We fit growing equipment to one grower's site at a time. Our customers want to try machine transplanting on a single bed before they invest in more. We need a rail-mounted seedling transplanting robot that we can set down beside that bed, adapt to the crop and repair ourselves. It takes a loaded plug tray, tells good seedlings from poor ones, plants the good ones beside its track and throws the poor ones out.

It works under glass, among damp substrate and dust but without rain or hosing. People stand next to it.

This is a middle-priced product. The maker is a small workshop for light prototype machinery. At this volume it can pay for no moulds or dies, and its deburring tumbler takes only short pieces.

| Need | Target or limit |
|---|---|
| Volume | 5 a year |
| Tray (given) | 540 × 280 mm, 5 × 10 cells at 53 mm, up to 2.5 kg wet; every cell served |
| Seedlings (given) | round plugs, 40 mm across, 36 mm deep; up to 0.1 kg lifted |
| Planting | two rows 150 mm apart, plants every 50 mm |
| Depth | whole plug buried in tilled soil of up to 100 kPa cone resistance |
| Run | 50 plants from one placing of the track |
| Rejects | emptied into a crate beside the track, rim up to 350 mm high |
| Parked size, without track | 1,150 mm across the track, 750 mm along it, 950 mm above the soil |
| Mass with track and tray | 25 kg at most |
| Supply | nothing attached from outside while it works |
| Stop | one control cuts power to everything that moves; nothing held above the tray may fall |
| Cost | middle |

## Design

**What the bed and the tray ask for**

Fifty plants in two rows are 25 stations. At 50 mm spacing that is 24 × 50 = 1,200 mm of travel. A 1,600 mm track with end stops leaves 1,210 mm.

Planting is the heavy load. Each beak is a cone that grows to 25 mm radius over 55 mm. At 36 mm depth it must push aside about 880 mm² of soil, 88 N at 100 kPa. Two beaks need about 180 N, outside the track. The robot weighs about 150 N, so this load shapes the whole machine.

**Main choices**

| Question | Taken | Rejected, and why |
|---|---|---|
| Holding down the plunge | toes hooked into the rails, track anchored in the soil | Ballast: 196 N at the outer row, 847 mm from the far wheels, is 166 N m. The robot's 147 N gives 71 N m even if it all stood over the near wheels, 480 mm away. About 20 kg of ballast would break the mass limit. |
| Tray to bed | a short arm hands over to a shuttle | One long arm: the outer cup is 401 mm from the swing axis at its nearest; the arm reaches 237 mm. |
| Front tray row | hooks draw the tray in and tip it | A longer boom: 53 mm more overhang on every move, for one row in five. |
| Frame | mostly 20 × 1.5 mm square tube, bolted and riveted | Welding softens the T6 temper and fixes what the integrator wants to move. Slotted profile is heavier and catches peat. |
| Plunge cylinder | 25 mm bore | 20 mm gives 126 N and stalls at 30 mm depth. 32 mm gives 322 N and about 163 MPa in the crossbar, against a yield of 170. |

**Reaching fifty cells**

The arm swings on a cross slide, which rides on a lift. Its radius runs from 85 to 237 mm. The front row lies 290 mm from the swing axis, so the hooks draw the tray in by 53 mm. They also tip it 6.8° over the prongs' knees, which raises the front row and lowers the empty rear edge under the arm. Rear rows are therefore picked first.

The left outer column is tight. The slide stops 37.5 mm short of it, so the front cell there needs about 3 mm more draw, and the feeds have about 4 mm left when the tray is tipped.

The camera looks down from 456 mm above the tray's rim and 30 mm to the right of its middle. It needs a field of at least 67° across.

**Burying the plug**

- Force: 491 mm² × 0.4 MPa = 196 N, or 98 N a beak. At 100 kPa a beak stalls at 38 mm.
- Opening: if the soil resists sideways as it does downward, each half of a beak feels 72 N, 41 mm under its pivot, or 3 N m. It gets 105 N × 27 mm / 2 = 1.4 N m.
- Stroke: the tips go 52 mm below the soil line. Frame and track may give an estimated 15 mm in the middle of the track, which leaves 37 mm.
- Crossbar: with all the force on the outer cup, 196 N × 306 mm over 605 mm³ at the bolt holes is 99 MPa, against 170.
- Toes: at most 166 N m / 494 mm = 336 N. On one toe alone, 336 × 2.1 mm / 72 mm³ = 10 MPa. They reach 7 mm into the rail's slot, because the legs have 1 mm of side play and may spread.
- Anchors: (166 − 11) N m / 420 mm = 369 N, with credit for the track's weight but none for the robot's. An auger 400 mm long with an 80 mm helix should hold about 380 N, only 3% over the load. Each tie therefore has one 500 mm long with a 100 mm helix, for about 380 × (100 / 80)² = 594 N. Each must be pull-tested on site to 1.5 × 369 = 554 N in the tilled bed.

**Drives**

| Axis | Needs, about | Gets |
|---|---|---|
| Travel | 27 N to start 17.5 kg at 1 m/s² and roll | 4 × 1 N m / 35 mm = 114 N |
| Lift | 20 N of weight | 3 N m / 13.4 mm = 224 N, limited to 120 |
| Cross | 7 N to start 1.3 kg at 5 m/s² | 1 N m / 13.4 mm = 75 N, limited to 54 |
| Swing | 0.8 N m (0.9 kg at 0.17 m, full speed in 0.1 s) | 3 N m |
| Feeds | 8 N of tray friction | 75 N each, limited to 54 |
| Hooks | 0.6 N m each to tip the tray | 1 N m rated |
| Hoist | 13 N for a 1.5 kg bin on the slope | 1 N m / 19 mm = 53 N |
| Fingers | 1 N of plant | 2 × 2.9 N × 0.3 = 1.7 N of grip |

Most slides use one size of ball rail and one small gearmotor, which keeps spares few. With the arm at the slide's left end, the lift carriage carries 13 N × 231 mm = 3 N m, or about 4 with the arm swung outward, against about 18.

**Throwing out the poor ones**

The reject bin rides 332 mm up a rail that leans at 59°. It rises 285 mm and moves 171 mm outward, so its underside stands 411 mm above the soil, beside the robot. An air cylinder opens the door. The floor slopes at 55° so that damp plugs slide.

**Pieces at five a year**

| Family | Material | Process and what it asks |
|---|---|---|
| Track | 6063-T6 slotted profile | sawn; its slots take toes, stops and nuts |
| Frame tubes | 6063-T6 | sawn, drilled in jigs; sleeves round through bolts keep the walls from crushing |
| Plates, hooks, gussets | 6061-T6 | laser-cut flat; angles come from sawn stock |
| Cups, beaks, scoops, brackets | PA12 | sintered from powder, so hollows and skewed seats need no tooling |
| Wheel blocks | 6061-T6 | milled |
| Axles; housings and hubs | stainless 303; 6061-T6 | turned, with fits that must run true cut in one chucking |
| Pinions | free-cutting steel | turned and hobbed |

Sills, deck plate, hoist rack, prongs and rear panel are too long for the tumbler, so their edges are broken on the mill. The sawn ends of the track and of the other long tubes need a hand deburring tool. Motors, rails, belts, cylinders, valves, camera and computer are bought.

**Energy, hoses and stopping**

A 22.2 V, 5 Ah battery feeds fused branches. All drives at rated force draw 29.3 A, just under their 30 A fuse, so the controller must limit the sum of peaks.

Three bottles store air at 0.6 MPa and the cylinders use 0.4 MPa. The store gives 3 × 1.35 l × 2 = 8.1 normal litres. A cycle takes 0.57, so a filling lasts 14 of the 25 cycles.

Wires and hoses hang in free loops, tied at fixed points, where the integrator can see and change them.

The stop button opens two relays in series and vents the cylinders. A spring brake then holds the lift: 1.9 N m / 13.4 mm = 142 N, against 20.

Fingers shut by air would drop their seedling as the cylinders vent. A spring of 36 N shuts these, with 36 N × 10 mm / 63 mm / 2 = 2.9 N at each tip, and air only opens them: 201 mm² × 0.4 MPa = 80 N, against 54 N from the spring when open.

**Building and reaching it**

Anchors and track go down first, then the base with its wheel units. Deck, mast and posts follow, then electronics, tray carrier, hoist and planter. The lift, arm and camera come next, then the computer, air store and hoses. The hooks go on last, with the tray in place. The plunge cylinder is fitted to its bracket on the bench, where the spanners have room. Eight of the eleven motor drivers drop into an open comb under one bar and unplug singly.

**Check against the brief**

| Target | Verdict |
|---|---|
| 5 a year | met: no moulds or dies |
| Tray, every cell | to be tested: about 1 mm spare at the left front cell |
| 40 mm plugs, 0.1 kg | size met: the narrowest passage is 45 mm, in the scoops; lifting to be tested: 1.7 N of grip leaves 0.7 N to free a plug from its cell |
| Rows and spacing | met: 150 mm, steps of 50 mm |
| Whole plug buried | not shown: the beaks get 1.4 N m to open and may need 3, which asks for stronger cylinders; depth to be tested: 37 to 38 mm before seal friction and the pull of the planter's spring beyond its weight, for a 36 mm plug |
| 50 plants a placing | met: 1,210 mm of travel |
| Crate rim 350 mm | met: 411 mm |
| Parked size | met: 1,010 × about 680 × 836 mm |
| 25 kg | to be tested: 15 + 4.7 + 2.5 = 22.2 kg with a wet tray and without the ground anchors, but the robot's 15 kg is an estimate, and 2.8 kg more would use up the margin |
| Nothing attached | missed over a whole tray: 25 × 0.57 = 14.3 normal litres, against 8.1. Six bottles would hold 16.2; whether a refill partway will do is still to be asked of the buyer. The battery's charge for a run is to be worked out |
| Stop | to be tested: the brake holds the arm, 142 N against 20, and a spring keeps the fingers shut, 1.7 N of grip for 1 N of plant; its hold on wet stems with the air off is to be tested |
| Middle cost | not costed: parts and hours must be priced before release |
| Good from poor seedlings | not shown: the camera's field must be specified and the sorting tried on the crop |
| Damp, dust, glass | missed: the circuit boards lie bare and need a cover, the ball rails need rust protection, and the PET bottles' strength in hot sun must be proved |
| People beside it | missed: nothing guards the beaks' points, driven down with 196 N, or the base, which its motors push with 114, and with up to 200 at their peak; both need guarding |

Trade-offs I accept, and points still open:

- The robot must never plant without its anchors, and firmer beds must be loosened first. Forgotten anchors let the plunge lift robot and track, so the control board carries a tilt sensor. At 1.5° from its reading before the plunge, the controller switches off the plunge valve, which vents the push and raises the planter. The frame's own give, 15 mm over 847 mm, is only 1.0°. Without anchors, robot and track hold down up to (71 + 11) N m / 772 mm = 106 N. At 100 kPa the beaks then sink 27 mm, and the other 25 mm of stroke tilt the robot by about 1.9°, less what the frame gives. The trip is therefore to be tested. In looser beds the tilt is smaller and the sensor can miss it, so both anchor nuts must be checked by hand before each run.
- A root ball that fills the square cell does not pass the cups.
- After a stop the swing is free, the bin sinks onto its buffer and the planter can drop under its own weight. Its points could hurt a hand, so safety beside the planter is missed: a constant-force spring from the crossbar must pull slightly more than the loaded planter weighs, and the surplus comes off the plunge. Its pull has to be worked out from the weighed planter, and its drum needs a place clear of the scoops and the plunge cylinder's hoses.
- At the top of the lift, the arm passes 1 mm under the camera's screws. That is too little for a frame that gives, so the camera must go higher or the lift's upper buffer lower.
- The raised bin needs free space beside the parked width.

**Next**

The model that follows still lacks the planter's spring, guards for the beaks and the base, the boards' cover, the rails' rust protection, stronger beak cylinders and more room under the camera. These, and the points still open in the check above, hold up its release.

design.py (build123d, millimetres) builds the pieces and their assembly, and ends with product, the parts list, where each made piece names the folder of its shop programs. Its other words: bodies: what moves as one, the first standing still; joins: how the copies of a body hold; joints: a tree, each at 0 in the pose drawn; stops: copies that meet at the end of a range; loops: pins that close a linkage; couples: gears, screws, belts and cables; cables: drawn only; order: each copy with the way it comes from, and how far; show: about six seconds of the product at work; digs: goes into the ground; carries: the load of its use; yearly: how many are made in a year; spec: the ratings, loads, sizes and flows of such a product; drives: what moves each axis; tools: tool points with their payload. Part 1 of 5:

FILE: design.py
"""Rail-mounted seedling transplanting robot: x across the rails, y along them, z up from the soil."""
import math
from collections import defaultdict, namedtuple
from contextlib import contextmanager

from build123d import *


X, Y, Z = Vector(1, 0, 0), Vector(0, 1, 0), Vector(0, 0, 1)
V = Vector
SIDES = {"left": -1, "right": 1}


def bolt_circle(d, count, first=0):
    return [(d / 2 * math.cos(a), d / 2 * math.sin(a)) for a in (math.radians(first + 360 * k / count) for k in range(count))]


# ---------------------------------------------------------------- sizes

# Stock
TUBE, WALL = 20, 1.5
HALF = TUBE / 2
PLUG = TUBE - 2 * WALL - 0.4  # printed plugs in tube ends
SHEET, PLATE, THICK_PLATE = 2, 3, 5
LAP = 5  # bolts and rivets stand this far off a tube's middle line

# Fasteners; screws in metal threads are set with thread lock
PITCH = {3: 0.5, 4: 0.7, 5: 0.8, 6: 1, 8: 1.25, 10: 1.25}  # M10 is fine
CLEARANCE = {2.9: 3.4, 3: 3.4, 4: 4.5, 5: 5.5, 8: 9}
CAP_HEAD = {3: (5.5, 2.5), 4: (7, 3), 5: (8.5, 4), 8: (13, 6)}  # ISO 4762: head, key
BUTTON_HEAD = {3: (5.7, 1.65, 2), 4: (7.6, 2.2, 2.5)}  # ISO 7380: head, height, key
LOCK_NUT = {3: (5.5, 2.4, 4), 4: (7, 3.2, 5)}  # ISO 10511: flats, hexagon, height
STANDARD = {"Screw": "ISO4762", "Button screw": "ISO7380", "Sunk screw": "ISO10642", "Set screw": "ISO4026", "Tapping screw": "TAPPING"}
PILOT = 2.3  # for 2.9 tapping screws in nylon
PIN_SEAT, PIN_EYE = 2.9, 3.3  # in nylon, for 3 mm spring pins that are 3.4 across before fitting
DOWEL, DOWEL_FIT, DOWEL_DEPTH = 3, 0.01, 5  # locating pins; solid ones are m6 in H7
RIVET_D, RIVET_HOLE = 3.2, 3.3
NUT_HOLE, NUT_SINK, NUT_THREAD = 5, 6, (3.3, 7)  # rivet nuts M3 with reduced heads in tube walls
CRUSH_D, CRUSH_WALL = {3: 5, 4: 6}, 0.9  # sleeves round the bolts that cross a tube

# Miniature ball rail MGN9 with the long carriage MGN9H
RAIL_W, RAIL_H, RAIL_PITCH, RAIL_FLOOR = 9, 6.5, 20, 3
BLOCK_L, BLOCK_W, BLOCK_H, BLOCK_THREAD = 40, 20, 10, 3
BLOCK_HOLES = [(x, y) for x in (-8, 8) for y in (-7.5, 7.5)]
BUFFER_D, BUFFER_T, BUFFER_BORE = 8, 1.5, 5  # a soft ring on a steel spacer that stands in the end counterbore
BUFFER_SPACER = RAIL_H - RAIL_FLOOR + BUFFER_T
RAIL_MARGIN = RAIL_PITCH / 2 + BUFFER_D / 2 + BLOCK_L / 2  # rail's end to the carriage's middle at its stop

# Brushless gearmotors: diameter, length, shaft, shaft length, flat from the axis, bolt circle, screws, the first one's bearing, thread, boss
Motor = namedtuple("Motor", "piece d length shaft reach flat circle count first thread boss")
SMALL = Motor("Gearmotor", 24.4, 48, 6, 16, 2.5, 18, 3, 60, 3, 11)
MEDIUM = Motor("Wheel gearmotor", 32, 58, 6, 24, 2.5, 24, 3, 0, 3, 12)
LARGE = Motor("Lift gearmotor", 42, 66, 10, 22, 4.5, 35, 4, 45, 4, 20)
OVERHANG = 5  # motor face to its pulley or pinion

# HTD 3M belts and pulleys; module 1 racks and pinions
BELT_PITCH, BELT_BACK, BELT_LAND, BELT_TOOTH = 3, 0.8, 0.38, 1.15
BELT_W, PULLEY_TEETH, PULLEY_FLANGE = 6, 28, 31
PULLEY_R = PULLEY_TEETH * BELT_PITCH / (2 * math.pi)
MODULE, PINION_TEETH, PINION_W, BACKLASH = 1, 26, 11, 0.1
RACK_AT, PINION_SCREW_AT = 2, 8  # from the pinion's motor side: the set screw lies beside the rack's track
RACK_MOTOR_FACE = HALF - RACK_AT - OVERHANG  # from the tube's middle toward the rack
PINION_R = MODULE * PINION_TEETH / 2
RACK_LINE = HALF + 3  # pitch line from the tube's middle
PINION_OFFSET = RACK_LINE + PINION_R

# Air: hose 4 x 2, M5 ports
HOSE, FITTING_H, SAVER_L = 4, 16.5, 18
PIPE_D, PIPE_PITCH, PIPE_L = 9.73, 0.907, 6  # G1/8, ISO 228: the ports of the plunge cylinder

# Track: 30 x 30 profile with 8 mm slots
PROFILE, GAUGE = 30, 480
TRACK_Y = (-1130, 470)  # 25 stations, a cup's width apart, take a full tray
SLOT_W, SLOT_DEPTH, PEG_X = 8.2, 9, 180  # holes for ground anchors in the ties
ANCHOR_D, ANCHOR_FLAT, ANCHOR_TOP, ANCHOR_THREAD = 8, 16, 40, 25  # an auger under each tie, on the planter's side, takes the reaction of the plunge
STOP_L, STOP_H, STOP_FOOT = 35, 40, 18  # end stops

# Base ring, sills and guide legs
BASE_W, BASE_L, BASE_Z, CORNER_R = 560, 440, 114, 60
BASE_TOP, BASE_UNDER = BASE_Z + HALF, BASE_Z - HALF
SIDE_X, CORNER_X = BASE_W / 2 - HALF, BASE_W / 2 - CORNER_R
CORNER_PLUG, CORNER_BOLTS = 55, (8, 32, 48)
SILL_X, SILL_W, SILL_OUT = 180, 40, 8
LEG, LEG_L, LEG_FLANGE, LEG_PLAY = 12, 94, 9, 1
TOE_H, TOE_REACH = 6, 7  # each leg hooks into the outer slot of its rail
LEG_Y = (CORNER_R + sum(CORNER_BOLTS[:2]) / 2, 390)

# Wheel units, along the axle from the middle of the block
WHEEL_D, WHEEL_W, RIM_D, HUB_D = 70, 20, 50, 34
AXLE_Y, AXLE_Z = (110, 360), PROFILE + WHEEL_D / 2
WHEEL_BLOCK, WHEEL_POCKET, WHEEL_SCREWS, WHEEL_DOWELS, WINDOW = 30, 24, 7.8, 11, 16
HUB_SCREW_AT, AXLE_FLAT, AXLE_FLAT_W = 42, 5, 5  # the hub's set screw stands in a flat between two shoulders
BLOCK_Y = (-17, BASE_UNDER - TUBE - AXLE_Z)
BEARING_BORE, BEARING_D, BEARING_W = 12, 21, 5  # 6801
BEARING_AT, SEAT_D = (15, 27), BEARING_D - 0.01
JOURNAL_R, SHANK_R = (BEARING_BORE + 0.01) / 2, (BEARING_BORE - 0.03) / 2
HOUSING_END = BEARING_AT[1] + BEARING_W
COLLAR_D, COLLAR_T, COLLAR_BORE, SPIGOT_L = 34, 8, 7, 2.5  # between a wheel's motor and its block
SPIGOT_R = SMALL.boss / 2 - 0.02
COLLAR_PROFILE = [(MEDIUM.boss / 2 + 0.4, -COLLAR_T), (MEDIUM.boss / 2, 0.4 - COLLAR_T), (MEDIUM.boss / 2, SPIGOT_L - COLLAR_T), (COLLAR_BORE / 2, SPIGOT_L - COLLAR_T), (COLLAR_BORE / 2, SPIGOT_L),
                  (SPIGOT_R - 0.5, SPIGOT_L), (SPIGOT_R, SPIGOT_L - 0.5), (SPIGOT_R, 0), (COLLAR_D / 2, 0), (COLLAR_D / 2, 0.5 - COLLAR_T), (COLLAR_D / 2 - 0.5, -COLLAR_T)]
TYRE_AT = GAUGE / 2 - WHEEL_W / 2 - SILL_X
HOUSING_PROFILE = [(9, 12), (11.5, 12), (11.98, 12.5), (11.98, 15), (18.8, 15), (18.8, 19), (12.5, 19), (12.5, HOUSING_END), (10.9, HOUSING_END), (SEAT_D / 2, HOUSING_END - 0.4), (SEAT_D / 2, 15), (9, 15)]
AXLE_PROFILE = [(3.3, -9), (5.5, -9), (SHANK_R, -8.5), (SHANK_R, BEARING_AT[0] - 0.5), (JOURNAL_R, BEARING_AT[0]), (JOURNAL_R, BEARING_AT[0] + BEARING_W), (7, BEARING_AT[0] + BEARING_W), (7, BEARING_AT[1]),
                (JOURNAL_R, BEARING_AT[1]), (JOURNAL_R, HOUSING_END), (SHANK_R, HOUSING_END), (SHANK_R, 57.5), (5.5, 58), (0, 58), (0, 4), (3, 4), (3, -8.7)]
HUB_PROFILE = [(6.4, HOUSING_END), (7.4, HOUSING_END), (7.4, 33), (HUB_D / 2, 33), (HUB_D / 2, TYRE_AT), (RIM_D / 2, TYRE_AT), (RIM_D / 2, TYRE_AT + WHEEL_W - 1), (RIM_D / 2 - 0.5, TYRE_AT + WHEEL_W),
               (21, TYRE_AT + WHEEL_W), (21, TYRE_AT + 8), (6, TYRE_AT + 8), (6, HOUSING_END + 0.4)]

# Deck
DECK_Z, DECK_W, STAND, STRINGER = 152, 400, 25, 15
DECK_TOP = DECK_Z + HALF + SHEET
STAND_L = DECK_Z - HALF - BASE_UNDER
DECK_Y = (AXLE_Y[0] - HALF, AXLE_Y[1] + HALF)
STRINGER_X = (-43, 10, 63)
CABLE_SLOTS, CABLE_SLOT = [(33.5, 170), (33.5, 283)], (19, 66)
DECK_OUTLINE = [(-95, 100), (95, 100), (95, 122), (168, 122), (168, 372), (235, 372), (262, 405), (262, 450), (-215, 450), (-215, 372), (-165, 372), (-165, 355), (-55, 355), (-35, 351), (-35, 300), (-95, 300)]

# Upper frame
MAST_X, MAST_Y, MAST_TOP = STRINGER_X[1] + TUBE, 220, 815
REAR_Y, REAR_TOP = AXLE_Y[1], 575
POST_X, TOP_TUBE_Z = 306, 505
PACKER = POST_X - SIDE_X - TUBE
CROSSBAR_Z, CROSSBAR_END = 426, 642

# Plug tray, 540 x 280 with 5 x 10 cells, and its seedlings
TRAY_L, TRAY_W, TRAY_Y, TRAY_Z, TRAY_RIM, TRAY_T = 540, 280, -52, 291, 12, 0.8
RIM_W = (5.8, 8.5)  # at the short and the long sides; the rim is hollow from below
CELL_PITCH, CELL_TOP, CELL_FOOT, CELL_DEPTH = 53, 49, 28, 38
CROP = ("YYGYGGYGYY", "GGGGGYGGG.", ".G.G.G.GG.", "G..G.Y.G..", "..........")  # front row first: green, yellow, empty
PLUG_FOOT, PLUG_TOP, PLUG_H = 24, 40, 36
BLADES = ((10, 24, 78), (80, 12, 90), (165, 25, 84), (215, 14, 72), (300, 18, 86))  # bearing, spread, height

# Tray carrier
CARRIER_X, CARRIER_Z, CARRIER_Y = 107, 237, (HALF, AXLE_Y[0])
CARRIER_H, CARRIER_END = 10, 218  # flat cross tubes that end under the outer prongs
CARRIER_TOP, CARRIER_UNDER = CARRIER_Z + CARRIER_H / 2, CARRIER_Z - CARRIER_H / 2
STRAP_L = 40
PRONG_X = [k * CELL_PITCH for k in (-4, -3, -1, 0, 1, 3, 4)]
PRONG_NOSE, PRONG_KNEE = -202, 50
# The rear rows are picked first. For the front row the hooks draw the tray in by one cell and tip it over the prongs' knees:
# that raises the row to the fingers and drops the empty rear edge under the swing base, and the lift stops at FRONT_ROW_LIFT
TRAY_TIP, FRONT_ROW_LIFT = 6.8, -200
CLEAT = 20
CHEEK_X = 313  # inner face
CHEEK_OUT = CHEEK_X + PLATE
CHEEK_OUTLINE = [(128, 4), (128, 57), (-152, 57), (-160, 50), (-160, 34), (-143, 23), (-143, 4), (12, 4), (17, -8), (29, -8), (34, 4)]
STAY_T, STAY_ROOT, STAY_BOLTS = 6, 162, (170, 208)  # two stays carry each cheek from inside, in x and above the cross tubes
FRONT_STAY = [(STAY_ROOT, -CARRIER_H), (CARRIER_END, -CARRIER_H), (250, -7), (CHEEK_X, -7), (CHEEK_X, 0), (STAY_ROOT, 0)]
REAR_STAY = [(STAY_ROOT, -CARRIER_H), (CARRIER_END, -CARRIER_H), (285, 4), (CHEEK_X, 4), (CHEEK_X, 24), (298, 24), (280, 13), (CARRIER_END, 0), (STAY_ROOT, 0)]
STAY_SCREWS = {"Front cheek stay": (-3.5,), "Rear cheek stay": (9, 19)}

# Tray feed and hooks
FEED_RAIL, FEED_LOW, FEED_Y, FEED_Z = 240, -112, 5, 256
FEED_MOTOR_Y, FEED_PULLEY_Z, FEED_SPAN = 101, 283, 238.5
SERVO_L, SERVO_W, SERVO_EARS, SERVO_AXIS = 40.4, 20, 54.5, 10  # standard servo; axis from the middle of its case
SERVO_HOLES = [(x, y) for x in (-24.75, 24.75) for y in (-5, 5)]
SERVO_X, SERVO_Z, HORN_TOP = {"left": 279, "right": 315}, 315, 18  # the seats of the ears; both horns point to the left
HOLDER_L, HOLDER_H, HOLDER_DEPTH = 64, 30, 20  # the rounded collar round a servo
HORN_HOLES = bolt_circle(14, 4)
HOOK_TIP, HOOK_HUB, HOOK_EYE = (-181.6, -29.5), 12, 6.5
HOOK_LAP, HOOK_W = [(-104, 22), (-114, 18)], 18  # the bolts between the left arm and its claw
HOOK_BAR_D, HOOK_BAR_L = 10, 60
HOOK_PIN_AT, HOOK_DIP = 49, -3  # a pin on each bar stands in the hollow of the rim, and leaves it when the hook dips
HOOK_BAR_PROFILE = [(0, 0), (HOOK_BAR_D / 2, 0), (HOOK_BAR_D / 2, HOOK_BAR_L - 3), (HOOK_BAR_D / 2 - 2, HOOK_BAR_L), (0, HOOK_BAR_L)]

# Hoist of the reject bin: its foot
LEVER_FOOT, LEVER_ANGLE, LEVER_L = V(-72, AXLE_Y[1] - TUBE - PLATE, 149), 59, 472
UPHILL = V(-math.cos(math.radians(LEVER_ANGLE)), 0, math.sin(math.radians(LEVER_ANGLE)))
LEVER_FACE = V(UPHILL.Z, 0, -UPHILL.X)
HOIST_RAIL, HOIST_AT, HOIST_PINION, HOIST_TEETH = 400, 104, 30, 113
HOIST_WEB = (22, 30)
HOIST_PINION_TEETH, HOIST_SCREW_AT = 38, 7.5  # this pinion runs behind the lever, on a rack that lies within the lever's width
HOIST_LINE = PINION_OFFSET - MODULE * HOIST_PINION_TEETH / 2
HOIST_MOTOR_FACE = HALF + 1 - OVERHANG

# Reject bin, in x and z about the door's hinge
BIN_HINGE = (-292, 218)
BIN_Y = (215, LEVER_FOOT.Y - HOIST_WEB[1])
BIN_W = BIN_Y[1] - BIN_Y[0] - 2 * PLATE
BIN_KEEL = [(36, -92), (76, -92), (160, -50), (190, -50), (190, 24)]
BIN_SIDE_OUTLINE, BIN_BACK_OUTLINE = BIN_KEEL + [(100, 24), (85, 15), (-19, 15), (-19, -1)], BIN_KEEL + [(-24, 24), (-24, 7)]
CHUTE_FOOT, CHUTE_ANGLE, CHUTE_L, CHUTE_T = (40, -86), 55, 130, 2  # the floor is steep enough for damp plugs
CHUTE = Pos(*CHUTE_FOOT) * Rot(0, 0, CHUTE_ANGLE)
BIN_BOSSES = [(*(CHUTE * Pos(up, -5)).position,)[:2] for up in (4, CHUTE_L - 5)] + [(182, -28)]  # all under the floor's face
BIN_SLOTS = [(17 + 24 * column + 7.5 * row, -18 - 11.5 * row) for row, columns in enumerate(((1, 5), (0, 4), (0, 3), (0, 2), (0, 2), (0, 1))) for column in range(*columns)]
OVAL_L, OVAL_W, OVAL_TIP, OVAL_TURN = 21, 8, 2.4, 40  # two arcs, their tips rounded off
DOOR_OFF, DOOR_L, DOOR_HALF = 17, 91, BIN_W / 2 - 0.5  # the door lies parallel to the lever: its inner face from the hinge, its length below the hinge
KNUCKLE_L, KNUCKLE_FOOT, KNUCKLE_LEG = 22, 20, 25
DOOR_BOLT_Y = DOOR_HALF - 12
TAIL_L, TAIL_BOLTS, GRIP_AT, GRIP_H = 38, (-26, -18), -33, 12  # a strip and an angle on the door's top, to open it by hand when the air is off
CRANK_AT, CRANK_KNEE, CRANK_W, EYE_AT, EYE_OUT, DOOR_FOOT = 43, 11, 11, 29, 11, 6  # down the door, and out from it
DOOR_PIN, DOOR_ANCHOR, DOOR_STROKE, DOOR_LINE_Y = (11, -22), (180, -41), 30, 203.5
DOOR_REACH = math.dist(DOOR_PIN, DOOR_ANCHOR)
DOOR_PORTS = [((6, 0, 12), X), ((6, 0, 112), X)]
DOOR_SHAFT_D, CAP_DEPTH = 6, 4
DOOR_SHAFT_L = BIN_Y[1] - BIN_Y[0] + 2 * CAP_DEPTH - 1
DOOR_SHAFT_PROFILE = [(0, 0), (2.5, 0), (2.97, 0.5), (2.97, DOOR_SHAFT_L - 0.5), (2.5, DOOR_SHAFT_L), (0, DOOR_SHAFT_L)]
CAP_SCREWS, CAP_LOBE, CAP_FLANGE, CAP_BOSS, CAP_TURN = bolt_circle(24, 4), 11.5, 3, 15, 28

# Planter
PLANTER_X, PLANTER_FOOT, PLANTER_TOP = (457, 607), 6, 438
PLANTER_SPAN = PLANTER_X[1] - PLANTER_X[0]
TIE_PLATE_Z, TIE_PLATE_T = (137, 205), THICK_PLATE
PLUNGE, PLUNGE_RAIL, PLUNGE_BLOCK_Z = (-56, 69), 220, 115  # the rod clevises stay 2 above the soil
RAM_STROKE = PLUNGE[1] - PLUNGE[0]
RAM_L = RAM_STROKE + 64
RAM_BORE, RAM_BARREL, RAM_CAP_D, RAM_CAP_L = 25, 26.5, 30, 17  # ISO 6432
NOSE_D, NOSE_PITCH, NOSE_L, NOSE_NUT_H = 22, 1.5, 22, 8
RAM_ROD, RAM_ROD_THREAD, RAM_ROD_OUT = 10, 22, 50  # out: from the nose's shoulder to the rod's end, drawn in
YOKE_Y, YOKE_Z, YOKE_T = MAST_Y + HALF + BLOCK_H, (80, 102), THICK_PLATE
LUG_W, LUG_H, LUG_SCREWS = 30, 15, 10
RAM_X, RAM_Y, RAM_Z = 497, 226, YOKE_Z[0] + PLUNGE[1] + RAM_ROD_OUT  # the plunge cylinder's shoulder
RAM_BRACKET, RAM_BRACKET_SCREWS = (44, 30, 10), 17  # a length of flat bar behind the tie plate
RAM_PORT_FACE = RAM_CAP_D / 2 - 1.5
RAM_PORTS = [((RAM_PORT_FACE, 0, z), X) for z in (-RAM_CAP_L / 2, RAM_CAP_L / 2 - RAM_L)]

# Planting cups, about the cup's axis at the height of the jaws' pivots
CUP_Y, CUP_Z, CUP_D, CUP_WALL, CUP_H, CUP_MOUTH = 272, 70, 50, 2, 90, 62
JAW_PIVOT, JAW_TOP, JAW_TIP, JAW_LEVER, BEAK_STROKE = 30, -7, -66, 27, 15
JAW_OPEN = 2 * math.degrees(math.atan(BEAK_STROKE / 2 / JAW_LEVER))  # leaves a throat of 47, wider than the cup's bore; for round plugs to 42
LINK_Z, LINK_PIN = JAW_PIVOT * math.tan(math.radians(JAW_OPEN / 2)), 5  # the pin between the bills ends as far under the pivots, so both open alike
LINK_RIB_Z = (-19, -9)  # a rib behind each bill carries its link arm from the hinge lug
BEAK_X, BEAK_SHELF, BEAK_BODY, BEAK_L = -JAW_PIVOT - JAW_LEVER, 36, 34, 36
BEAK_BORE, BEAK_ROD, BEAK_THREAD, BEAK_SHOULDER = 20, 8, 6, BEAK_STROKE + 4
CLEVIS_L = BEAK_SHELF - BEAK_SHOULDER + BEAK_STROKE / 2
BEAK_SCREWS = [(-12, -12), (12, 12)]
BEAK_PORTS = [((-BEAK_BODY / 2, 0, z), -X) for z in (8, 28)]

# Shuttle and scoops, about the middle of a scoop's outlet
SHUTTLE_Y, SHUTTLE_Z, SHUTTLE_END = REAR_Y - TUBE, 367, 464
SHUTTLE_RAIL, SHUTTLE_X, SHUTTLE_MOTOR_X, SHUTTLE_SPAN = 400, 420, 451.5, 393
SHUTTLE_FACE = SHUTTLE_Y - HALF - BLOCK_H
SCOOP_Y, SCOOP_Z, SCOOP_STROKE = 275, 293, 15
SCOOP_BACK = SHUTTLE_FACE - PLATE - SCOOP_Y
SCOOP_H, SCOOP_HALF, EAR_GAP, SCOOP_BORE = 114, 26.5, 28, 45  # the plug passes between the hollowed ears
TROUGH_H, TROUGH_L, TROUGH_MOUTH, TROUGH_OUTLET = 45, 46, 47, 30
SCOOP_OUTLINE = [(-26, 0), (26, 0), (26, 50), (4, 80), (-19, SCOOP_H), (-38, SCOOP_H), (-26, 52)]
TWIN_X, TWIN_Z, TWIN_L = -38, 18, 50  # twin-rod cylinders
TWIN_PORTS = [((-8, 0, z), -X) for z in (14, 42)]

# Lift
LIFT_RAIL, LIFT_LOW, BEAM_Z, SADDLE_T = 320, -220, 471, 6
LIFT_Y, LIFT_MOTOR_Z, LIFT_SPAN, LIFT_BELT_W = 262, 540, 334.5, 9
LIFT_WALL, LIFT_BLOCK_R, LIFT_BLOCK_L = 4, 25, 30
BRAKE_D, BRAKE_L = 32, 22  # spring-applied, on the rear end of the lift motor's rotor
LIFT_FACE = MAST_X - TUBE - HALF + LIFT_WALL
LIFT_OVERHANG = LIFT_WALL + OVERHANG
LIFT_BELT_X = LIFT_FACE - LIFT_OVERHANG - LIFT_BELT_W / 2 - 2
SADDLE_Y = MAST_Y - HALF - BLOCK_H

# Cross slide
BEAM_X, BEAM_Y = (-258, 298), SADDLE_Y - SADDLE_T - HALF
CROSS_RAIL, CROSS_LOW, CROSS_MOTOR_X, CROSS_SPAN = 500, -264, 280.5, 526.5
HANGER_DROP, HANGER_R = 27, 16
CROSS_BELT_Y = BEAM_Y - HALF - OVERHANG - BELT_W / 2 - 2

# Swing and column
SWING_X, SWING_Y, SWING_Z = 63, 132, 510
SWING_D, SWING_H, CARRIAGE_FLANGE, CARRIAGE_PAD = 63, 44, 12, 7
SWING_FOOT_HOLES, SWING_FOOT_PINS = ([bolt_circle(50, 6)[k] for k in ks] for ks in ((0, 3, 4, 5), (1, 2)))
SWING_SEAT, SWING_SOCKET = 8, Rot(0, 0, 215) * Pos(SWING_D / 2 - 4, 0, 6)  # nylon under the foot screws' heads; the bus socket in its recess
SWING_TOP_HOLES, SWING_TOP_PINS = bolt_circle(24, 3, 90), bolt_circle(24, 3, 30)  # the pins centre the column and carry the torque
COLUMN_D, COLUMN_H, COLUMN_BORE, COLUMN_FLOOR = 55, 110, 34, 6
RIB_W, RIB_Z, RIB_FIRST, RIB_PITCH = 18, (26, 99), 35, 105  # three ribs; the wide window lets a hand reach the screws inside
COLUMN_HOLES, CAP_D = bolt_circle(46, 4, 45), COLUMN_D + 1
COLUMN_TOP = SWING_Z + SWING_H + COLUMN_H

# Boom and reach carriage
BOOM_Z, BOOM_Y = COLUMN_TOP + PLATE + HALF, (-115, 155)
REACH_RAIL, BOOM_TEETH = 220, 84
REACH_Y = BOOM_Y[0] + RAIL_MARGIN
REACH_MOTOR = (-6, PINION_OFFSET)  # y and z from the middle of the carriage
REACH_SPACERS, REACH_TOP = [(-18, 39), (6, 39), (14, 20)], 44  # with the lift at its top, the plates pass under the camera's screws
REACH_FACE = -RACK_MOTOR_FACE  # x of the motor's face from the boom's middle
SPACER_L = HALF + BLOCK_H - REACH_FACE

# Gripper, about the middle between the fingers' pivots
GRIP_Y, GRIP_Z = REACH_Y - 24, 595
GRIP_BODY, GRIP_W, GRIP_T, HOUSING_T = (21, 45), 24, 20, 13  # the cylinder's ends, width and thickness
GRIP_BORE, GRIP_SPRING = 16, 7  # a spring under the piston shuts the fingers, and air above it opens them; the spring's room when they are open
FINGER_PIVOT, FINGER_L, FINGER_T, GRIP_STROKE = 10, 63, 6, 3.5
GRIP_SPARE = 2  # stroke left when the fingers meet, which takes up their play
FINGER_OPEN = 2 * math.degrees(math.atan(GRIP_STROKE / 2 / FINGER_PIVOT))
GRIP_PORTS = [((-GRIP_W / 2, 0, 35.5), -X)]
GRIP_SCREWS = [(-8, 4), (8, -4)]

# Camera: a 90 x 25 x 25 stereo depth unit, looking down
CAMERA_BOOM_Y, CAMERA_Y, CAMERA_Z = -18, -3, 757
CAMERA_L, CAMERA_W, CAMERA_H, CASE_FLOOR = 90, 25, 25, 2
CASE_L, CASE_W, CASE_EAR, LID_T = 98, 31, 52, 4
CASE_H = CASE_FLOOR + CAMERA_H
KNUCKLE_Z = 797

# Boards: size, corner on the deck, screw holes and sockets
BOARD_T, STANDOFF, SOCKET_H = 1.6, 8, 9
BOARD_Z = DECK_TOP + STANDOFF
POWER_SIZE, POWER_AT = (120, 160), (46, 126)
POWER_HOLES = [(x, y) for x in (4.5, 115.5) for y in (4.5, 50, 93, 155.5)]
BUS_SOCKETS = [(x, 14 + 11 * row) for row in range(7) for x in (22, 98)]  # JST VH: drive rail, ground, CAN H, CAN L
POWER_SOCKETS = {"battery": (89, 150), "converter": (33, 154), "logic": (19, 154), "stop": (20, 141), "brake": (7.5, 118), "dump": (7.5, 103), "interlock": (30, 91)}
CONTROL_SIZE, CONTROL_AT = (68, 78), (-93, 220)
CONTROL_HOLES = [(x, y) for x in (4.5, 63.5) for y in (4.5, 73.5)]
VALVE_NAMES = ("beak", "plunge", "grip", "door", "scoop")
CONTROL_SOCKETS = {"bus": (19, 71), "logic": (37, 72), "computer": (51, 72), "hook left": (6, 16), "hook right": (6, 29), "reed": (50, 6), "interlock": (16, 5.5), "pressure": (28.5, 5.5),
                   **{name: (62, 17 + 10 * k) for k, name in enumerate(VALVE_NAMES)}}

# Motor drivers, about the middle of the case, the bus plug at +x
DRIVER_L, DRIVER_W, DRIVER_T, DRIVER_PITCH = 50, 22, 8, 9.5
PLUG_IN, PLUG_OUT, MOTOR_PLUG_OUT = 7, 10, 5
BUS_KEY, MOTOR_KEY = (13, 4.4), (17, 4.4)  # XT30 (2+2); three phases and the encoder
BUNDLE = 3.8  # leads under a tie
RACKED = ("front left wheel", "front right wheel", "feed right", "hoist", "cross", "rear right wheel", "lift", "shuttle")
BACKING_T, CRADLE_L, CRADLE_WALL, DRIVER_TIES = 4, 26, 2, (-16, 16)  # two drivers are strapped into cradles on the left side tube
SADDLE_AT, SADDLE_DRIVER = V(-SIDE_X, 100, BASE_TOP), Pos(-27, 0, 31) * Rot(0, -135, 0) * Rot(90, 0, 0)
ARM_AT, ARM_DRIVER = V(-BASE_W / 2, 220, BASE_Z), Rot(40, 0, 0) * Pos(-20, 0, -44) * Rot(0, -70, 0)
COMB_AT, COMB_HALF = V(-60, 168, DECK_TOP), len(RACKED) * DRIVER_PITCH / 2 + 2
COMB_SLOTS = [(k - (len(RACKED) - 1) / 2) * DRIVER_PITCH for k in range(len(RACKED))]
COMB_END = COMB_HALF + 4  # the screws of the comb and of its bar

# Battery
BATTERY_AT, BATTERY_SIZE = V(127, 368, DECK_TOP), (50, 150, 52)

# Rear panel with converter and computer; stop button
PANEL_Y, PANEL_Z, TONGUE_X, TONGUE_Z = REAR_Y + HALF, (445, 500), (143, 232), 420
CONVERTER_AT, CONVERTER_SIZE = V(187.5, PANEL_Y, 431), (65, 73, 19)
COMPUTER_AT, COMPUTER_SIZE, COMPUTER_HOLES = V(160, PANEL_Y + SHEET, 505), (110, 110, 35), [(x, y) for x in (-40, 40) for y in (-28, -12)]
BUTTON_AT = V(243, 315, REAR_TOP + SHEET)

# Air: bottles, service unit and valves
BOTTLE_X, BOTTLE_Y, BOTTLE_D, BOTTLE_H = (-182, -82, 46), 422, 88, 288
NECK_D, NECK_PITCH, NECK_L, BEAD_D, BEAD_Z = 27.4, 2.7, 17, 28, (-7.5, -5.8)  # neck PCO 1881, from the underside of its support ring
NECK_HOLE, CAP_RELIEF, CAP_BORE = BEAD_D + 0.5, 6, NECK_L - SHEET + 0.5  # the cap's seal fills the last 0.5
WAIST_D, WAIST_Z, DIMPLE_PITCH = 83, (172, 224), 10
CAP_PORTS = [(way * 17 - Z * 22, way) for way in (-X, X, Y)]
SERVICE_AT, SERVICE_HOLES = V(200, 422, DECK_TOP), [(-14, 0), (14, 0)]
SERVICE_PORTS = [((30, 0, 11), X), *(((x, -13, 11), -Y) for x in (-21, -7, 7, 21))]
VALVE_T, VALVE_W, SWITCH_L = 18, 27, 24
VALVE_PORTS = [((0, -VALVE_W / 2, 0), -Y), ((8, VALVE_W / 2, 0), Y), ((-8, VALVE_W / 2, 0), Y)]  # P, A, B; unpowered, P feeds B
DUMP_AT, DUMP_PORTS = V(250, BOTTLE_Y, DECK_TOP - SHEET - VALVE_T / 2), VALVE_PORTS[:2]  # unpowered, it shuts the store and vents all else
BRANCH_AT = {"blind": ((43, 175, 640), 0, Z), "supply": ((220, 312, 552), -80, -X), "scoop A": ((445, 330, 549), 30, Z), "scoop B": ((496, 345, 533), 35, Z),
             "beak A": ((245, 180, 146), 0, X), "beak B": ((245, 195, 160), 0, X)}  # Y fittings in the hoses: place, tilt, free side
BRANCH_PORTS = [((-16, 0, 0), -X), ((16, -5, 0), X), ((16, 5, 0), X)]


# ---------------------------------------------------------------- places, holes and the order of assembly

Bore = namedtuple("Bore", "at way d depth thread blind sink")
PLACES, BODY_OF, HOLES = {}, {}, defaultdict(list)
ORDER, JOINS, JOINTS, STOPS, LOOPS, COUPLES, DRIVES = [], [], [], [], [], [], []
FASTENERS, MOTOR_OF, PORTS = {}, {}, {}


def frame(origin, z=Z, x=None):
    z = V(z)
    if x is None:
        x = X if abs(z.X) < 1e-6 else Y
    return Location(Plane(origin, x_dir=x, z_dir=z))


def spot(place, x=0, y=0, z=0):
    """A point of a place, or of a copy, in the product's frame."""
    return ((PLACES[place] if isinstance(place, str) else place) * Pos(x, y, z)).position


def heading(place, way=Z):
    return spot(place, *way) - spot(place)


def diagonal(centre, u, v, off=LAP):
    return [V(centre) + (u + v) * off * k for k in (-1, 1)]


def square(centre, u, v, off=LAP):
    return diagonal(centre, u, v, off) + diagonal(centre, u, -v, off)


def pair(centre, u, off):
    return [V(centre) - u * off, V(centre) + u * off]


def piece_of(copy):
    return copy.rpartition("-")[0]


def copies_of(piece):
    return [copy for copy in PLACES if piece_of(copy) == piece]


def new_copy(piece, body, place):
    copy = f"{piece}-{len(copies_of(piece)) + 1}"
    PLACES[copy], BODY_OF[copy] = place, body
    return copy


def step(copies, way, travel):
    """way: the side that the copies come from, their moves from the place outward, or how a band is laid in place."""
    how = {"in_place": way} if isinstance(way, str) else {"path": way} if isinstance(way, list) else {"from": way, "travel": travel}
    ORDER.append({"put": copies, **how})


def put(piece, body, place, way=Z, travel=60):
    return put_unit({piece: body}, place, way, travel)[0]


def put_unit(bodies, place, way=Z, travel=60):
    copies = [new_copy(piece, body, place) for piece, body in bodies.items()]
    step(copies, way, travel)
    return copies


def put_tube(piece, body, start, along, way=Z, travel=60):
    return put(piece, body, frame(start, Y if abs(along.Z) > 0.1 else Z, along), way, travel)


@contextmanager
def bench(name, way, travel=60):
    """What is put inside is built aside, and then fitted as one."""
    first = len(ORDER)
    yield
    ORDER[first:] = [{"group": name, "steps": ORDER[first:]}]
    step(["@" + name], way, travel)


def bore(copy, at, way, d, depth, thread=False, blind=False, sink=0):
    """Notes a hole for the copy's piece, in that piece's own frame; all copies of a piece are drilled alike."""
    back = PLACES[copy].inverse()
    new = Bore(spot(back, *at), heading(back, way), d, depth, thread, blind, sink)
    middle = lambda hole: hole.at + hole.way * hole.depth / 2
    holes = HOLES[piece_of(copy)]
    if not any((middle(old) - middle(new)).length < 0.01 and abs(old.way.dot(new.way)) > 0.99 for old in holes):
        holes.append(new)


def fasteners(kind, d, length, body, points, way):
    piece = f"{kind} {'' if kind == 'Tapping screw' else 'M'}{d}x{length}"
    FASTENERS[piece] = (kind, d, length)
    copies = [new_copy(piece, body, frame(p, -way)) for p in points]
    step(copies, -way, length + 4)
    return copies


def screws(d, length, points, way, stack, into=None, kind="Screw", nut=False, plugged=False, nut_path=None):
    """Screws with their heads at the points. stack: (copy, thickness) of what they pass; into: (copy, depth) of the made piece that is tapped for them.
    A tube under the heads, unless it is plugged there, gets crush sleeves, and so does one beside the nuts.
    A tube at the bottom of an upright stack has had its sleeves dropped in from above."""
    body, grip = BODY_OF[stack[-1][0]], sum(thick for _, thick in stack)
    if stack[0][1] == TUBE and not plugged:
        crush_sleeves(stack[0][0], points, way, d)
    if nut and len(stack) > 1 and stack[-1][1] == TUBE and way != -Z:
        crush_sleeves(stack[-1][0], [p + way * grip for p in points], -way, d)
    copies = fasteners(kind, d, length, body, points, way)
    for p in points:
        passed = 0
        for copy, thick in stack:
            bore(copy, p + way * passed, way, CLEARANCE[d], thick, sink=6.8 if kind == "Sunk screw" and not passed else 0)
            passed += thick
        if kind == "Tapping screw":
            bore(into[0], p + way * grip, way, PILOT, into[1])
        elif into:
            bore(into[0], p + way * grip, way, d, into[1], thread=True, blind="blind" in into)
    if nut:
        step([new_copy(f"Lock nut M{d}", body, frame(p + way * grip, way)) for p in points], nut_path or way, length - grip + 2)
    return copies


def bolts(d, length, points, way, stack, plugged=False, nut_path=None):
    return screws(d, length, points, way, stack, nut=True, plugged=plugged, nut_path=nut_path)


def tapping(length, points, way, stack, into):
    return screws(2.9, length, points, way, stack, (into, length + 1 - sum(thick for _, thick in stack)), "Tapping screw")


def crush_sleeves(tube, points, way, d=3, piece=None):
    """They go in through one wall at the points, and bear on the inside of the other."""
    for p in points:
        bore(tube, p, way, CRUSH_D[d] + 0.1, WALL)
    step([new_copy(piece or f"Crush sleeve M{d}", BODY_OF[tube], frame(p, way)) for p in points], -way, TUBE)


def spring_pins(host, points, way):
    """Locating pins that stand that way out of their host, half of their length."""
    pins = [new_copy("Spring pin 3x10", BODY_OF[host], frame(p - way * DOWEL_DEPTH, way)) for p in points]
    step(pins, way, 2 * DOWEL_DEPTH)
    JOINS.extend([pin, host, "press"] for pin in pins)


def rivet_nuts(tube, points, way):
    for p in points:
        bore(tube, p, way, NUT_HOLE, WALL, sink=NUT_SINK)
    step([new_copy("Rivet nut", BODY_OF[tube], frame(p, -way)) for p in points], -way, 10)


def lap_joint(first, second, points, way, plugged=False):
    bolts(3, 45, points, way, [(first, TUBE), (second, TUBE)], plugged)


def rack_on(tube, piece, place, points, way, thick=PLATE):
    """A rack on the tube's side. Its holes are 1 mm oversize, to set the mesh."""
    rivet_nuts(tube, points, way)
    rack, heads = put(piece, BODY_OF[tube], place, -way), [p - way * thick for p in points]
    for p in heads:
        bore(rack, p, way, 4, thick)
    fasteners("Button screw", 3, thick + NUT_THREAD[1], BODY_OF[tube], heads, way)
    return rack


def set_screw(d, length, copy, tip, way, wall):
    """Its tip bears on a shaft; wall: from the tip to the hub's outside."""
    fasteners("Set screw", d, length, BODY_OF[copy], [tip - way * length], way)
    ORDER[-1]["travel"] = wall + 4
    bore(copy, tip - way * wall, way, d, wall + 1, thread=True)


def rivets(points, way, outer, inner):
    """Blind rivets through outer and inner, each a (copy, thickness)."""
    for p in points:
        bore(outer[0], p, way, RIVET_HOLE, outer[1])
        bore(inner[0], p + way * outer[1], way, RIVET_HOLE, inner[1])
    step([new_copy(f"Blind rivet {outer[1] + inner[1]:g}", BODY_OF[inner[0]], frame(p, -way)) for p in points], -way, 12)


def joint(name, kind, on, at, axis, span=None, moves=None, **words):
    JOINTS.append({"name": name, "type": kind, "on": on, "moves": moves or name, "at": at, "axis": axis, **({"range": list(span)} if span else {}), **words})


def drive(name, by, rated, peak, speed, **words):
    DRIVES.append({"joint": name, "by": list(by), "rated": rated, "peak": peak, "speed": speed, **words})


def ball_rail(length, host, body, seat, along, up, low, wall=WALL, every=3):
    """A rail on its host, screwed at both ends and at every so many holes, with the carriage at seat, which can go back to low.
    Gives the carriage and the two end buffers."""
    start, on = seat + along * (low - RAIL_MARGIN), BODY_OF[host]
    rail, block = new_copy(f"Ball rail {length}", on, frame(start, up, along)), new_copy("Rail carriage", body, frame(seat, up, along))
    holes = [start + along * RAIL_PITCH * (k + 0.5) for k in range(length // RAIL_PITCH)]
    used = [p for s in (-1, 1) for p in [p for p in holes[1:-1] if s * (p - seat).dot(along) > BLOCK_L / 2 + 3][::s * every]]
    tapped = (host, wall) if wall > WALL else None
    if not tapped:
        rivet_nuts(host, [holes[0], *used, holes[-1]], -up)
    step([rail, block], up, 20)
    screws(3, 6 if tapped else 10, [p + up * RAIL_FLOOR for p in used], -up, [(rail, RAIL_FLOOR)], tapped)
    spacers = [new_copy("Buffer spacer", on, frame(p + up * RAIL_FLOOR, up)) for p in (holes[0], holes[-1])]
    step(spacers, up, 12)
    buffers = [new_copy("Rail buffer", on, frame(p + up * RAIL_H, up)) for p in (holes[0], holes[-1])]
    step(buffers, up, 12)
    for spacer in spacers:
        screws(3, 12 if tapped else 16, [spot(spacer, z=BUFFER_SPACER)], -up, [(spacer, BUFFER_SPACER), (rail, RAIL_FLOOR)], tapped, "Button screw")
    return block, buffers


def slide(name, length, host, seat, along, up, low, wall=WALL, every=3, **words):
    """A slide on one ball rail, from buffer to buffer. It finds its zero by creeping onto a buffer at low current."""
    block, buffers = ball_rail(length, host, name, seat, along, up, low, wall, every)
    span = (low, low + length - 2 * RAIL_MARGIN)
    joint(name, "slide", BODY_OF[host], seat, along, span, **words)
    STOPS.extend({"joint": name, "at": end, "between": [block, buffer]} for end, buffer in zip(span, buffers))
    return block


def over_carriage(block, height):
    return [spot(block, x, y, BLOCK_H + height) for x, y in BLOCK_HOLES]


def onto_carriage(block, copy, thick, kind="Screw"):
    screws(3, thick + BLOCK_THREAD, over_carriage(block, thick), -heading(block), [(copy, thick)], kind=kind)


def face_holes(size):
    return bolt_circle(size.circle, size.count, size.first)


def gearmotor(name, place, mount, thick=PLATE, size=SMALL):
    """A gearmotor screwed to its mount, its shaft along the place's z. The shaft's body and hinge are called name + " rotor"."""
    out, on = heading(place), BODY_OF[mount]
    unit = put_unit({size.piece: on, size.piece + " shaft": name + " rotor", **({"Lift brake": on} if size is LARGE else {})}, place, -out, size.reach + 4)[:2]
    heads = [spot(place, x, y, thick) for x, y in face_holes(size)]
    if size is MEDIUM:  # its collar has a seat for the boss, and lies flat on the block
        screws(size.thread, 12, heads, -out, [(mount, thick)], kind="Sunk screw")
    else:
        bore(mount, spot(place), out, size.boss + 0.2, thick)
        screws(size.thread, 8, heads, -out, [(mount, thick)], kind="Button screw")
    joint(name + " rotor", "hinge", on, spot(place), out)
    MOTOR_OF[name] = unit[0]
    return unit


def belt_drive(name, belt, place, span, idler_plate, run, wide=""):
    """Pulley at the place, idler span along its x, and the belt. run: 1 or -1, the side (y) on which the slide is clamped."""
    on, out, width = BODY_OF[idler_plate], heading(place), (LIFT_BELT_W if wide else BELT_W) + 4
    pulley = put((wide + "drive pulley").capitalize(), name + " rotor", place, out, width + 4)
    flat = (LARGE if wide else SMALL).flat
    set_screw(3, 4, pulley, spot(place, flat, 0, width / 2), -heading(place, X), PULLEY_R - flat)
    wheel, sleeve = put_unit({(wide + "idler pulley").capitalize(): name + " idler", (wide + "idler sleeve").capitalize(): on}, place * Pos(span, 0, 0), out, 20)
    screws(4, 25, [spot(place, span, 0, width + 1)], -out, [(sleeve, width + 3), (idler_plate, PLATE)], kind="Button screw", nut=True)
    band = put(belt, on, place * Pos(0, 0, width / 2), "wound")  # endless: laid over the slackened idler
    joint(name + " idler", "hinge", on, spot(place, span), out)
    along = next(j["axis"] for j in JOINTS if j["name"] == name)
    ratio = -run * heading(place, X).dot(along) * math.degrees(1 / PULLEY_R)
    COUPLES.append({"follows": name + " rotor", "drive": name, "ratio": ratio, "between": [pulley, CLAMP_OF[name]], "belt": band})
    COUPLES.append({"follows": name + " idler", "drive": name + " rotor", "between": [wheel, pulley], "belt": band})

def hung_belt_drive(name, beam, over_motor, side, span, run):
    """A belt drive on two hangers that are riveted to one side of a beam; the motor is on the right, its shaft forward."""
    face = over_motor + side * (HALF + PLATE / 2) + Y * PLATE / 2 - Z * HANGER_DROP
    place = frame(face, -Y, -X)
    with bench(name + " motor", side, 80):
        motor_hanger = put("Motor hanger", BODY_OF[beam], frame(face, -Y, X))
        drive(name, gearmotor(name, place, motor_hanger), 40, 54, 500)
    rivets(square(over_motor + side * (HALF + PLATE), X, Z), -side, (motor_hanger, PLATE), (beam, WALL))
    idler_hanger = put("Idler hanger", BODY_OF[beam], frame(face - X * span, -Y, X), side, 30)
    rivets(square(over_motor + side * (HALF + PLATE) - X * span, X, Z), -side, (idler_hanger, PLATE), (beam, WALL))
    belt_drive(name, name.capitalize() + " belt", place * Pos(0, 0, OVERHANG), span, idler_hanger, run)


def rack_drive(name, place, rack, side, piece="Pinion", teeth=PINION_TEETH, screw=(3, 8), screw_at=PINION_SCREW_AT):
    """The pinion on the gearmotor at the place; side: the way from its axis to the rack."""
    pinion, r = put(piece, name + " rotor", place * Pos(0, 0, OVERHANG), heading(place), PINION_W + 4), MODULE * teeth / 2
    set_screw(*screw, pinion, spot(pinion, SMALL.flat, 0, screw_at), -heading(place, X), r + MODULE - SMALL.flat)
    along = next(j["axis"] for j in JOINTS if j["name"] == name)
    ratio = -heading(place).cross(side).dot(along) * math.degrees(1 / r)
    COUPLES.append({"follows": name + " rotor", "drive": name, "ratio": ratio, "between": [pinion, rack]})


def in_port(piece, host, at, way):
    return put(piece, BODY_OF[host], PLACES[host] * frame(at, way), heading(host, way), 8)


def fittings(name, host, ports, saver=False):
    """Push-in fittings in the host's M5 ports, each (point, way out) in the host's frame. saver: the last one sits on an air saver."""
    seats = [(host, *port) for port in ports]
    if saver:
        seats[-1] = in_port("Air saver", *seats[-1]), (0, 0, SAVER_L), Z
    PORTS[name] = [in_port("Push-in fitting", *seat) for seat in seats]


CLAMP_OF = {}


# ---------------------------------------------------------------- track, base and wheels

track_rails = [put_tube("Track rail", "track", V(-GAUGE / 2, TRACK_Y[0], PROFILE / 2), Y)]
TIE_Y = (TRACK_Y[0] + PROFILE / 2, TRACK_Y[1] - PROFILE / 2)
ties = [put_tube("Track tie", "track", V((PROFILE - GAUGE) / 2, y, PROFILE / 2), X) for y in TIE_Y]
track_rails.append(put_tube("Track rail", "track", V(GAUGE / 2, TRACK_Y[0], PROFILE / 2), Y))
for point in pair((0, TIE_Y[0], PROFILE), X, PEG_X):
    bore(ties[0], point, -Z, CLEARANCE[ANCHOR_D], PROFILE)
STOP_Y = (TRACK_Y[0] + STOP_L, TRACK_Y[1] - STOP_L)
for s, track_rail in zip((-1, 1), track_rails):
    for tie, y in zip(ties, TIE_Y):
        screws(8, 45, [V(s * (GAUGE + PROFILE) / 2, y, PROFILE / 2)], X * -s, [(track_rail, PROFILE)], (tie, 18))
    for y, out in zip(STOP_Y, (-Y, Y)):
        place = frame((s * GAUGE / 2, y, PROFILE), Z, out)
        put("Slot nut", "track", place * Pos(20, 0, -2.2), out, 40)
        screws(5, 25, [spot(place, 20, 0, STOP_FOOT)], -Z, [(put("Track stop", "track", place), STOP_FOOT)])
for y in TIE_Y:  # the anchors are screwed into the bed, and the track is set down over their studs
    put("Ground anchor", "track", Pos(PEG_X, y, 0), -Z, ANCHOR_TOP + 5)
    put("Anchor nut", "track", Pos(PEG_X, y, PROFILE), Z, ANCHOR_THREAD)


def wheel_unit(name, place, out, sill):
    with bench(name, -Z):
        block = put("Wheel block", "chassis", place)
        for point in pair(spot(place, y=BLOCK_Y[1]), Y, WHEEL_DOWELS):
            bore(block, point, -Z, DOWEL, DOWEL_DEPTH + 1)
            bore(sill, point, Z, DOWEL + 0.1, WALL)
            JOINS.append([put("Dowel 3x8", "chassis", Pos(point - Z * DOWEL_DEPTH), Z, 10), block, "press"])
        with bench(name + " motor", -out, 30):
            collar = put("Motor collar", "chassis", place * Pos(0, 0, -WHEEL_BLOCK / 2))
            motor = gearmotor(name, PLACES[collar] * Pos(0, 0, -COLLAR_T), collar, COLLAR_T, MEDIUM)
        bore(block, spot(collar), out, SMALL.boss, PLATE)  # the collar's spigot and the housing share one boring of the block
        screws(3, 8, [spot(collar, x, y, PLATE) for x, y in face_holes(SMALL)], -out, [(block, PLATE)], (collar, COLLAR_T), "Button screw")
        rotor = name + " rotor"
        housing = put("Bearing housing", "chassis", place, out, 30)
        screws(3, 10, diagonal(spot(place, z=19), heading(place, X), Z, 11), -out, [(housing, 4)], (block, 8, "blind"))
        rings = [put_unit({"Bearing outer ring": "chassis", "Bearing inner ring": rotor}, place * Pos(0, 0, BEARING_AT[0]), out, 30)]
        axle = put("Wheel axle", rotor, place, out)
        rings.append(put_unit({"Bearing outer ring": "chassis", "Bearing inner ring": rotor}, place * Pos(0, 0, BEARING_AT[1]), out, 40))
        set_screw(3, 4, axle, spot(place, SMALL.flat, 0, -3), -heading(place, X), BEARING_BORE / 2 - SMALL.flat)
        hub = put("Wheel hub", rotor, place, out, 40)
        set_screw(4, 10, hub, spot(place, AXLE_FLAT, 0, HUB_SCREW_AT), -heading(place, X), HUB_D / 2 - AXLE_FLAT)
        tyre = put("Tyre", rotor, place * Pos(0, 0, TYRE_AT), out, 30)
    JOINS.extend([[tyre, hub, "glue"], *([outer, housing, "press"] for outer, _ in rings), *([inner, axle, "press"] for _, inner in rings)])
    return block, motor, tyre


with bench("rolling base", Z, 120):
    front_tube = put_tube("Base front tube", "chassis", V(-CORNER_X, HALF, BASE_Z), X)
    corners = {s: put("Base corner", "chassis", frame((s * CORNER_X, CORNER_R, BASE_Z), Z, -Y if s > 0 else -X), X * s) for s in (-1, 1)}
    side_tubes = {s: put_tube("Base side tube", "chassis", V(s * SIDE_X, CORNER_R, BASE_Z), Y, Y) for s in (-1, 1)}
    rear_tube = put_tube("Base rear tube", "chassis", V(HALF - SIDE_X, BASE_L - HALF, BASE_Z), X)
    sills = {}
    for side, s in SIDES.items():
        gusset = put("Base gusset", "chassis", frame((s * SIDE_X, BASE_L - HALF, BASE_TOP), Z, -X if s > 0 else -Y))
        rivets([V(s * SIDE_X, BASE_L - HALF - k, BASE_TOP + SHEET) for k in (0, 17)], -Z, (gusset, SHEET), (side_tubes[s], WALL))
        rivets([V(s * (SIDE_X - 17), BASE_L - HALF, BASE_TOP + SHEET)], -Z, (gusset, SHEET), (rear_tube, WALL))
        laps = {tube: pair((s * SILL_X, y, BASE_UNDER), X, CORNER_X - CORNER_BOLTS[1] - SILL_X) for tube, y in ((front_tube, HALF), (rear_tube, BASE_L - HALF))}
        with bench(f"{side} sill", -Z):
            sills[s] = put_tube("Sill", "chassis", V(s * SILL_X, -SILL_OUT, BASE_UNDER - HALF), Y)
            crush_sleeves(sills[s], laps[front_tube] + laps[rear_tube], -Z)
        bolts(3, 25, [V(s * (CORNER_X - CORNER_BOLTS[0]), HALF, BASE_UNDER)], Z, [(front_tube, TUBE)], plugged=True)
        for tube, points in laps.items():
            lap_joint(tube, sills[s], [p + Z * TUBE for p in points], -Z, plugged=tube == front_tube)
        for y in AXLE_Y:  # these stand up out of the sill, and the deck stands slip over them
            crush_sleeves(sills[s], pair((s * SILL_X, y, BASE_UNDER), X, WHEEL_SCREWS), -Z, 4, "Stand sleeve")
    stands = {(s, y): put_tube("Deck stand", "chassis", V(s * SILL_X, y, BASE_UNDER), Z) for s in (-1, 1) for y in AXLE_Y}
    deck_tubes = {y: put_tube(piece, "chassis", V(-DECK_W / 2, y, DECK_Z), X) for piece, y in zip(("Front deck tube", "Rear deck tube"), AXLE_Y)}
    wheels = {}
    for side, s in SIDES.items():
        for end, y in zip(("front", "rear"), AXLE_Y):
            name = f"{end} {side} wheel"
            block, motor, tyre = wheels[name] = wheel_unit(name, frame((s * SILL_X, y, AXLE_Z), X * s, Y * s), X * s, sills[s])
            heads = pair((s * SILL_X, y, DECK_Z + HALF), X, WHEEL_SCREWS)
            screws(4, 85, heads, -Z, [(deck_tubes[y], TUBE), (stands[s, y], STAND_L), (sills[s], TUBE)], (block, 8))
            COUPLES.append({"follows": name + " rotor", "drive": "travel", "between": [tyre, track_rails[s > 0]], "friction": True})  # the wheel rolls along its fixed rail
HOLES["Deck stand"] = [Bore(V(STAND_L / 2, 0, 0) - way * STAND / 2, way, WINDOW, STAND, False, False, 0) for way in (Y, Z)]
for s in (-1, 1):  # the toes hold the wheels down against the plunge, hard braking and a hand on the tray
    for y in LEG_Y:
        leg = put("Guide leg", "chassis", frame((s * SIDE_X, y, BASE_UNDER), Z, X * s), X * s)
        bolts(3, 35, pair((s * SIDE_X, y, BASE_TOP), Y, 12), -Z, [(side_tubes[s], TUBE), (leg, LEG_FLANGE)], plugged=y == LEG_Y[0])

TRAVEL = (STOP_Y[0] - AXLE_Y[0] + WHEEL_D / 2, STOP_Y[1] - AXLE_Y[1] - WHEEL_D / 2)
joint("travel", "slide", "track", V(0, AXLE_Y[0], PROFILE), Y, TRAVEL, "chassis")
JOINTS.insert(0, JOINTS.pop())
STOPS.extend({"joint": "travel", "at": end, "between": [wheels[name][2], stop]} for end, name, stop in zip(TRAVEL, ("front left wheel", "rear left wheel"), copies_of("Track stop")))
drive("travel", wheels["front left wheel"][1], 110, 200, 300)  # all four gearmotors of 1 N m on their 70 mm wheels; one is named for them

for y in AXLE_Y:
    crush_sleeves(deck_tubes[y], [V(x, y, DECK_Z + HALF) for x in STRINGER_X], -Z, 4)
deck = put("Deck plate", "chassis", Pos(0, 0, DECK_Z + HALF))
step([new_copy("Grommet", "chassis", PLACES[deck] * Pos(x, y)) for x, y in CABLE_SLOTS], Z, 10)
spine = put_tube("Spine", "chassis", V(STRINGER_X[1], DECK_Y[0], DECK_TOP + HALF), Y)
for k, x in enumerate(STRINGER_X, 1):
    with bench(f"stringer {k}", -Y, 400):
        stringer = put_tube("Deck stringer", "chassis", V(x, DECK_Y[0], DECK_Z - HALF - STRINGER / 2), Y)
        crush_sleeves(stringer, [V(x, y, DECK_Z - HALF) for y in AXLE_Y], -Z, 4, "Stringer sleeve")
    above = [(spine, TUBE)] * (x == STRINGER_X[1])
    for y in AXLE_Y:
        bolts(4, 45 + TUBE * len(above), [V(x, y, DECK_TOP + TUBE * len(above))], -Z, above + [(deck, SHEET), (deck_tubes[y], TUBE), (stringer, STRINGER)])


# ---------------------------------------------------------------- upper frame

mast = put_tube("Mast", "chassis", V(MAST_X, MAST_Y, DECK_TOP), Z)
left_post = put_tube("Rear left post", "chassis", V(MAST_X, REAR_Y, DECK_TOP), Z)
for post, y in ((mast, MAST_Y), (left_post, REAR_Y)):
    lap_joint(post, spine, diagonal((MAST_X + HALF, y, DECK_TOP + HALF + 2), Y * 1.14, Z * 0.6), -X)
right_posts = {}
for piece, y in (("Front right post", MAST_Y), ("Rear right post", REAR_Y)):
    packer = put("Post packer", "chassis", Pos(SIDE_X + HALF, y, BASE_Z), X)
    right_posts[y] = put_tube(piece, "chassis", V(POST_X, y, BASE_UNDER), Z, X)
    heads = diagonal((POST_X + HALF, y, BASE_Z), Y, Z)
    bolts(3, 60, heads, -X, [(right_posts[y], TUBE), (packer, PACKER), (side_tubes[1], TUBE)])
top_tubes = []
for x, front, rear in ((MAST_X, mast, left_post), (POST_X, *right_posts.values())):
    top_tubes.append(put_tube("Left top tube" if x == MAST_X else "Right top tube", "chassis", V(x - TUBE, MAST_Y - HALF, TOP_TUBE_Z), Y, -X))
    for post, y in ((front, MAST_Y), (rear, REAR_Y)):
        lap_joint(top_tubes[-1], post, diagonal((x - TUBE - HALF, y, TOP_TUBE_Z), Y, Z), X)
top_bar = put_tube("Rear top bar", "chassis", V(MAST_X - HALF, REAR_Y - TUBE, REAR_TOP - HALF), X)
for post, x in ((left_post, MAST_X), (right_posts[REAR_Y], POST_X)):
    lap_joint(post, top_bar, diagonal((x, REAR_Y + HALF, REAR_TOP - HALF), X, Z), -Y)
rivet_nuts(mast, square((MAST_X, MAST_Y + HALF, CROSSBAR_Z), X, Z), -Y)
crossbar = put_tube("Planter crossbar", "chassis", V(MAST_X - HALF, MAST_Y + TUBE, CROSSBAR_Z), X, Y)
screws(3, 30, square((MAST_X, MAST_Y + TUBE + HALF, CROSSBAR_Z), X, Z), -Y, [(crossbar, TUBE)])
lap_joint(right_posts[MAST_Y], crossbar, diagonal((POST_X, MAST_Y - HALF, CROSSBAR_Z), X, Z), Y)


# ---------------------------------------------------------------- boards, drivers, battery and valves on the deck

VALVES, DRIVER_OF, PLUG_OF, MOTOR_PLUG_OF = {}, {}, {}, {}
PAST_THE_SILL = [Z * -30, X * -12, Z * -90]  # the way of the nuts beside the valves under the deck


def board(piece, corner, holes, nut_path=None):
    place = Pos(*corner, BOARD_Z)
    posts = [new_copy("Board spacer", "chassis", place * Pos(x, y, -STANDOFF)) for x, y in holes]
    step(posts, Z, 10)
    copy = put(piece, "chassis", place)
    for post in posts:
        bolts(3, 16, [spot(post, z=STANDOFF + BOARD_T)], -Z, [(copy, BOARD_T), (post, STANDOFF), (deck, SHEET)], nut_path=nut_path)
    return copy


def plug_in(piece, host, place):
    copy = put(piece, BODY_OF[host], PLACES[host] * place, heading(PLACES[host] * place, X), PLUG_IN + 2)
    JOINS.append([copy, host, "press"])  # held by its sprung contacts
    return copy


def motor_driver(name, body, place, way=Z, travel=30):
    DRIVER_OF[name] = put("Motor driver", body, place, way, travel)
    PLUG_OF[name] = plug_in("Bus plug", DRIVER_OF[name], Pos(DRIVER_L / 2, 0, 0))
    MOTOR_PLUG_OF[name] = plug_in("Motor plug", DRIVER_OF[name], Rot(0, 0, 180) * Pos(DRIVER_L / 2, 0, 0))
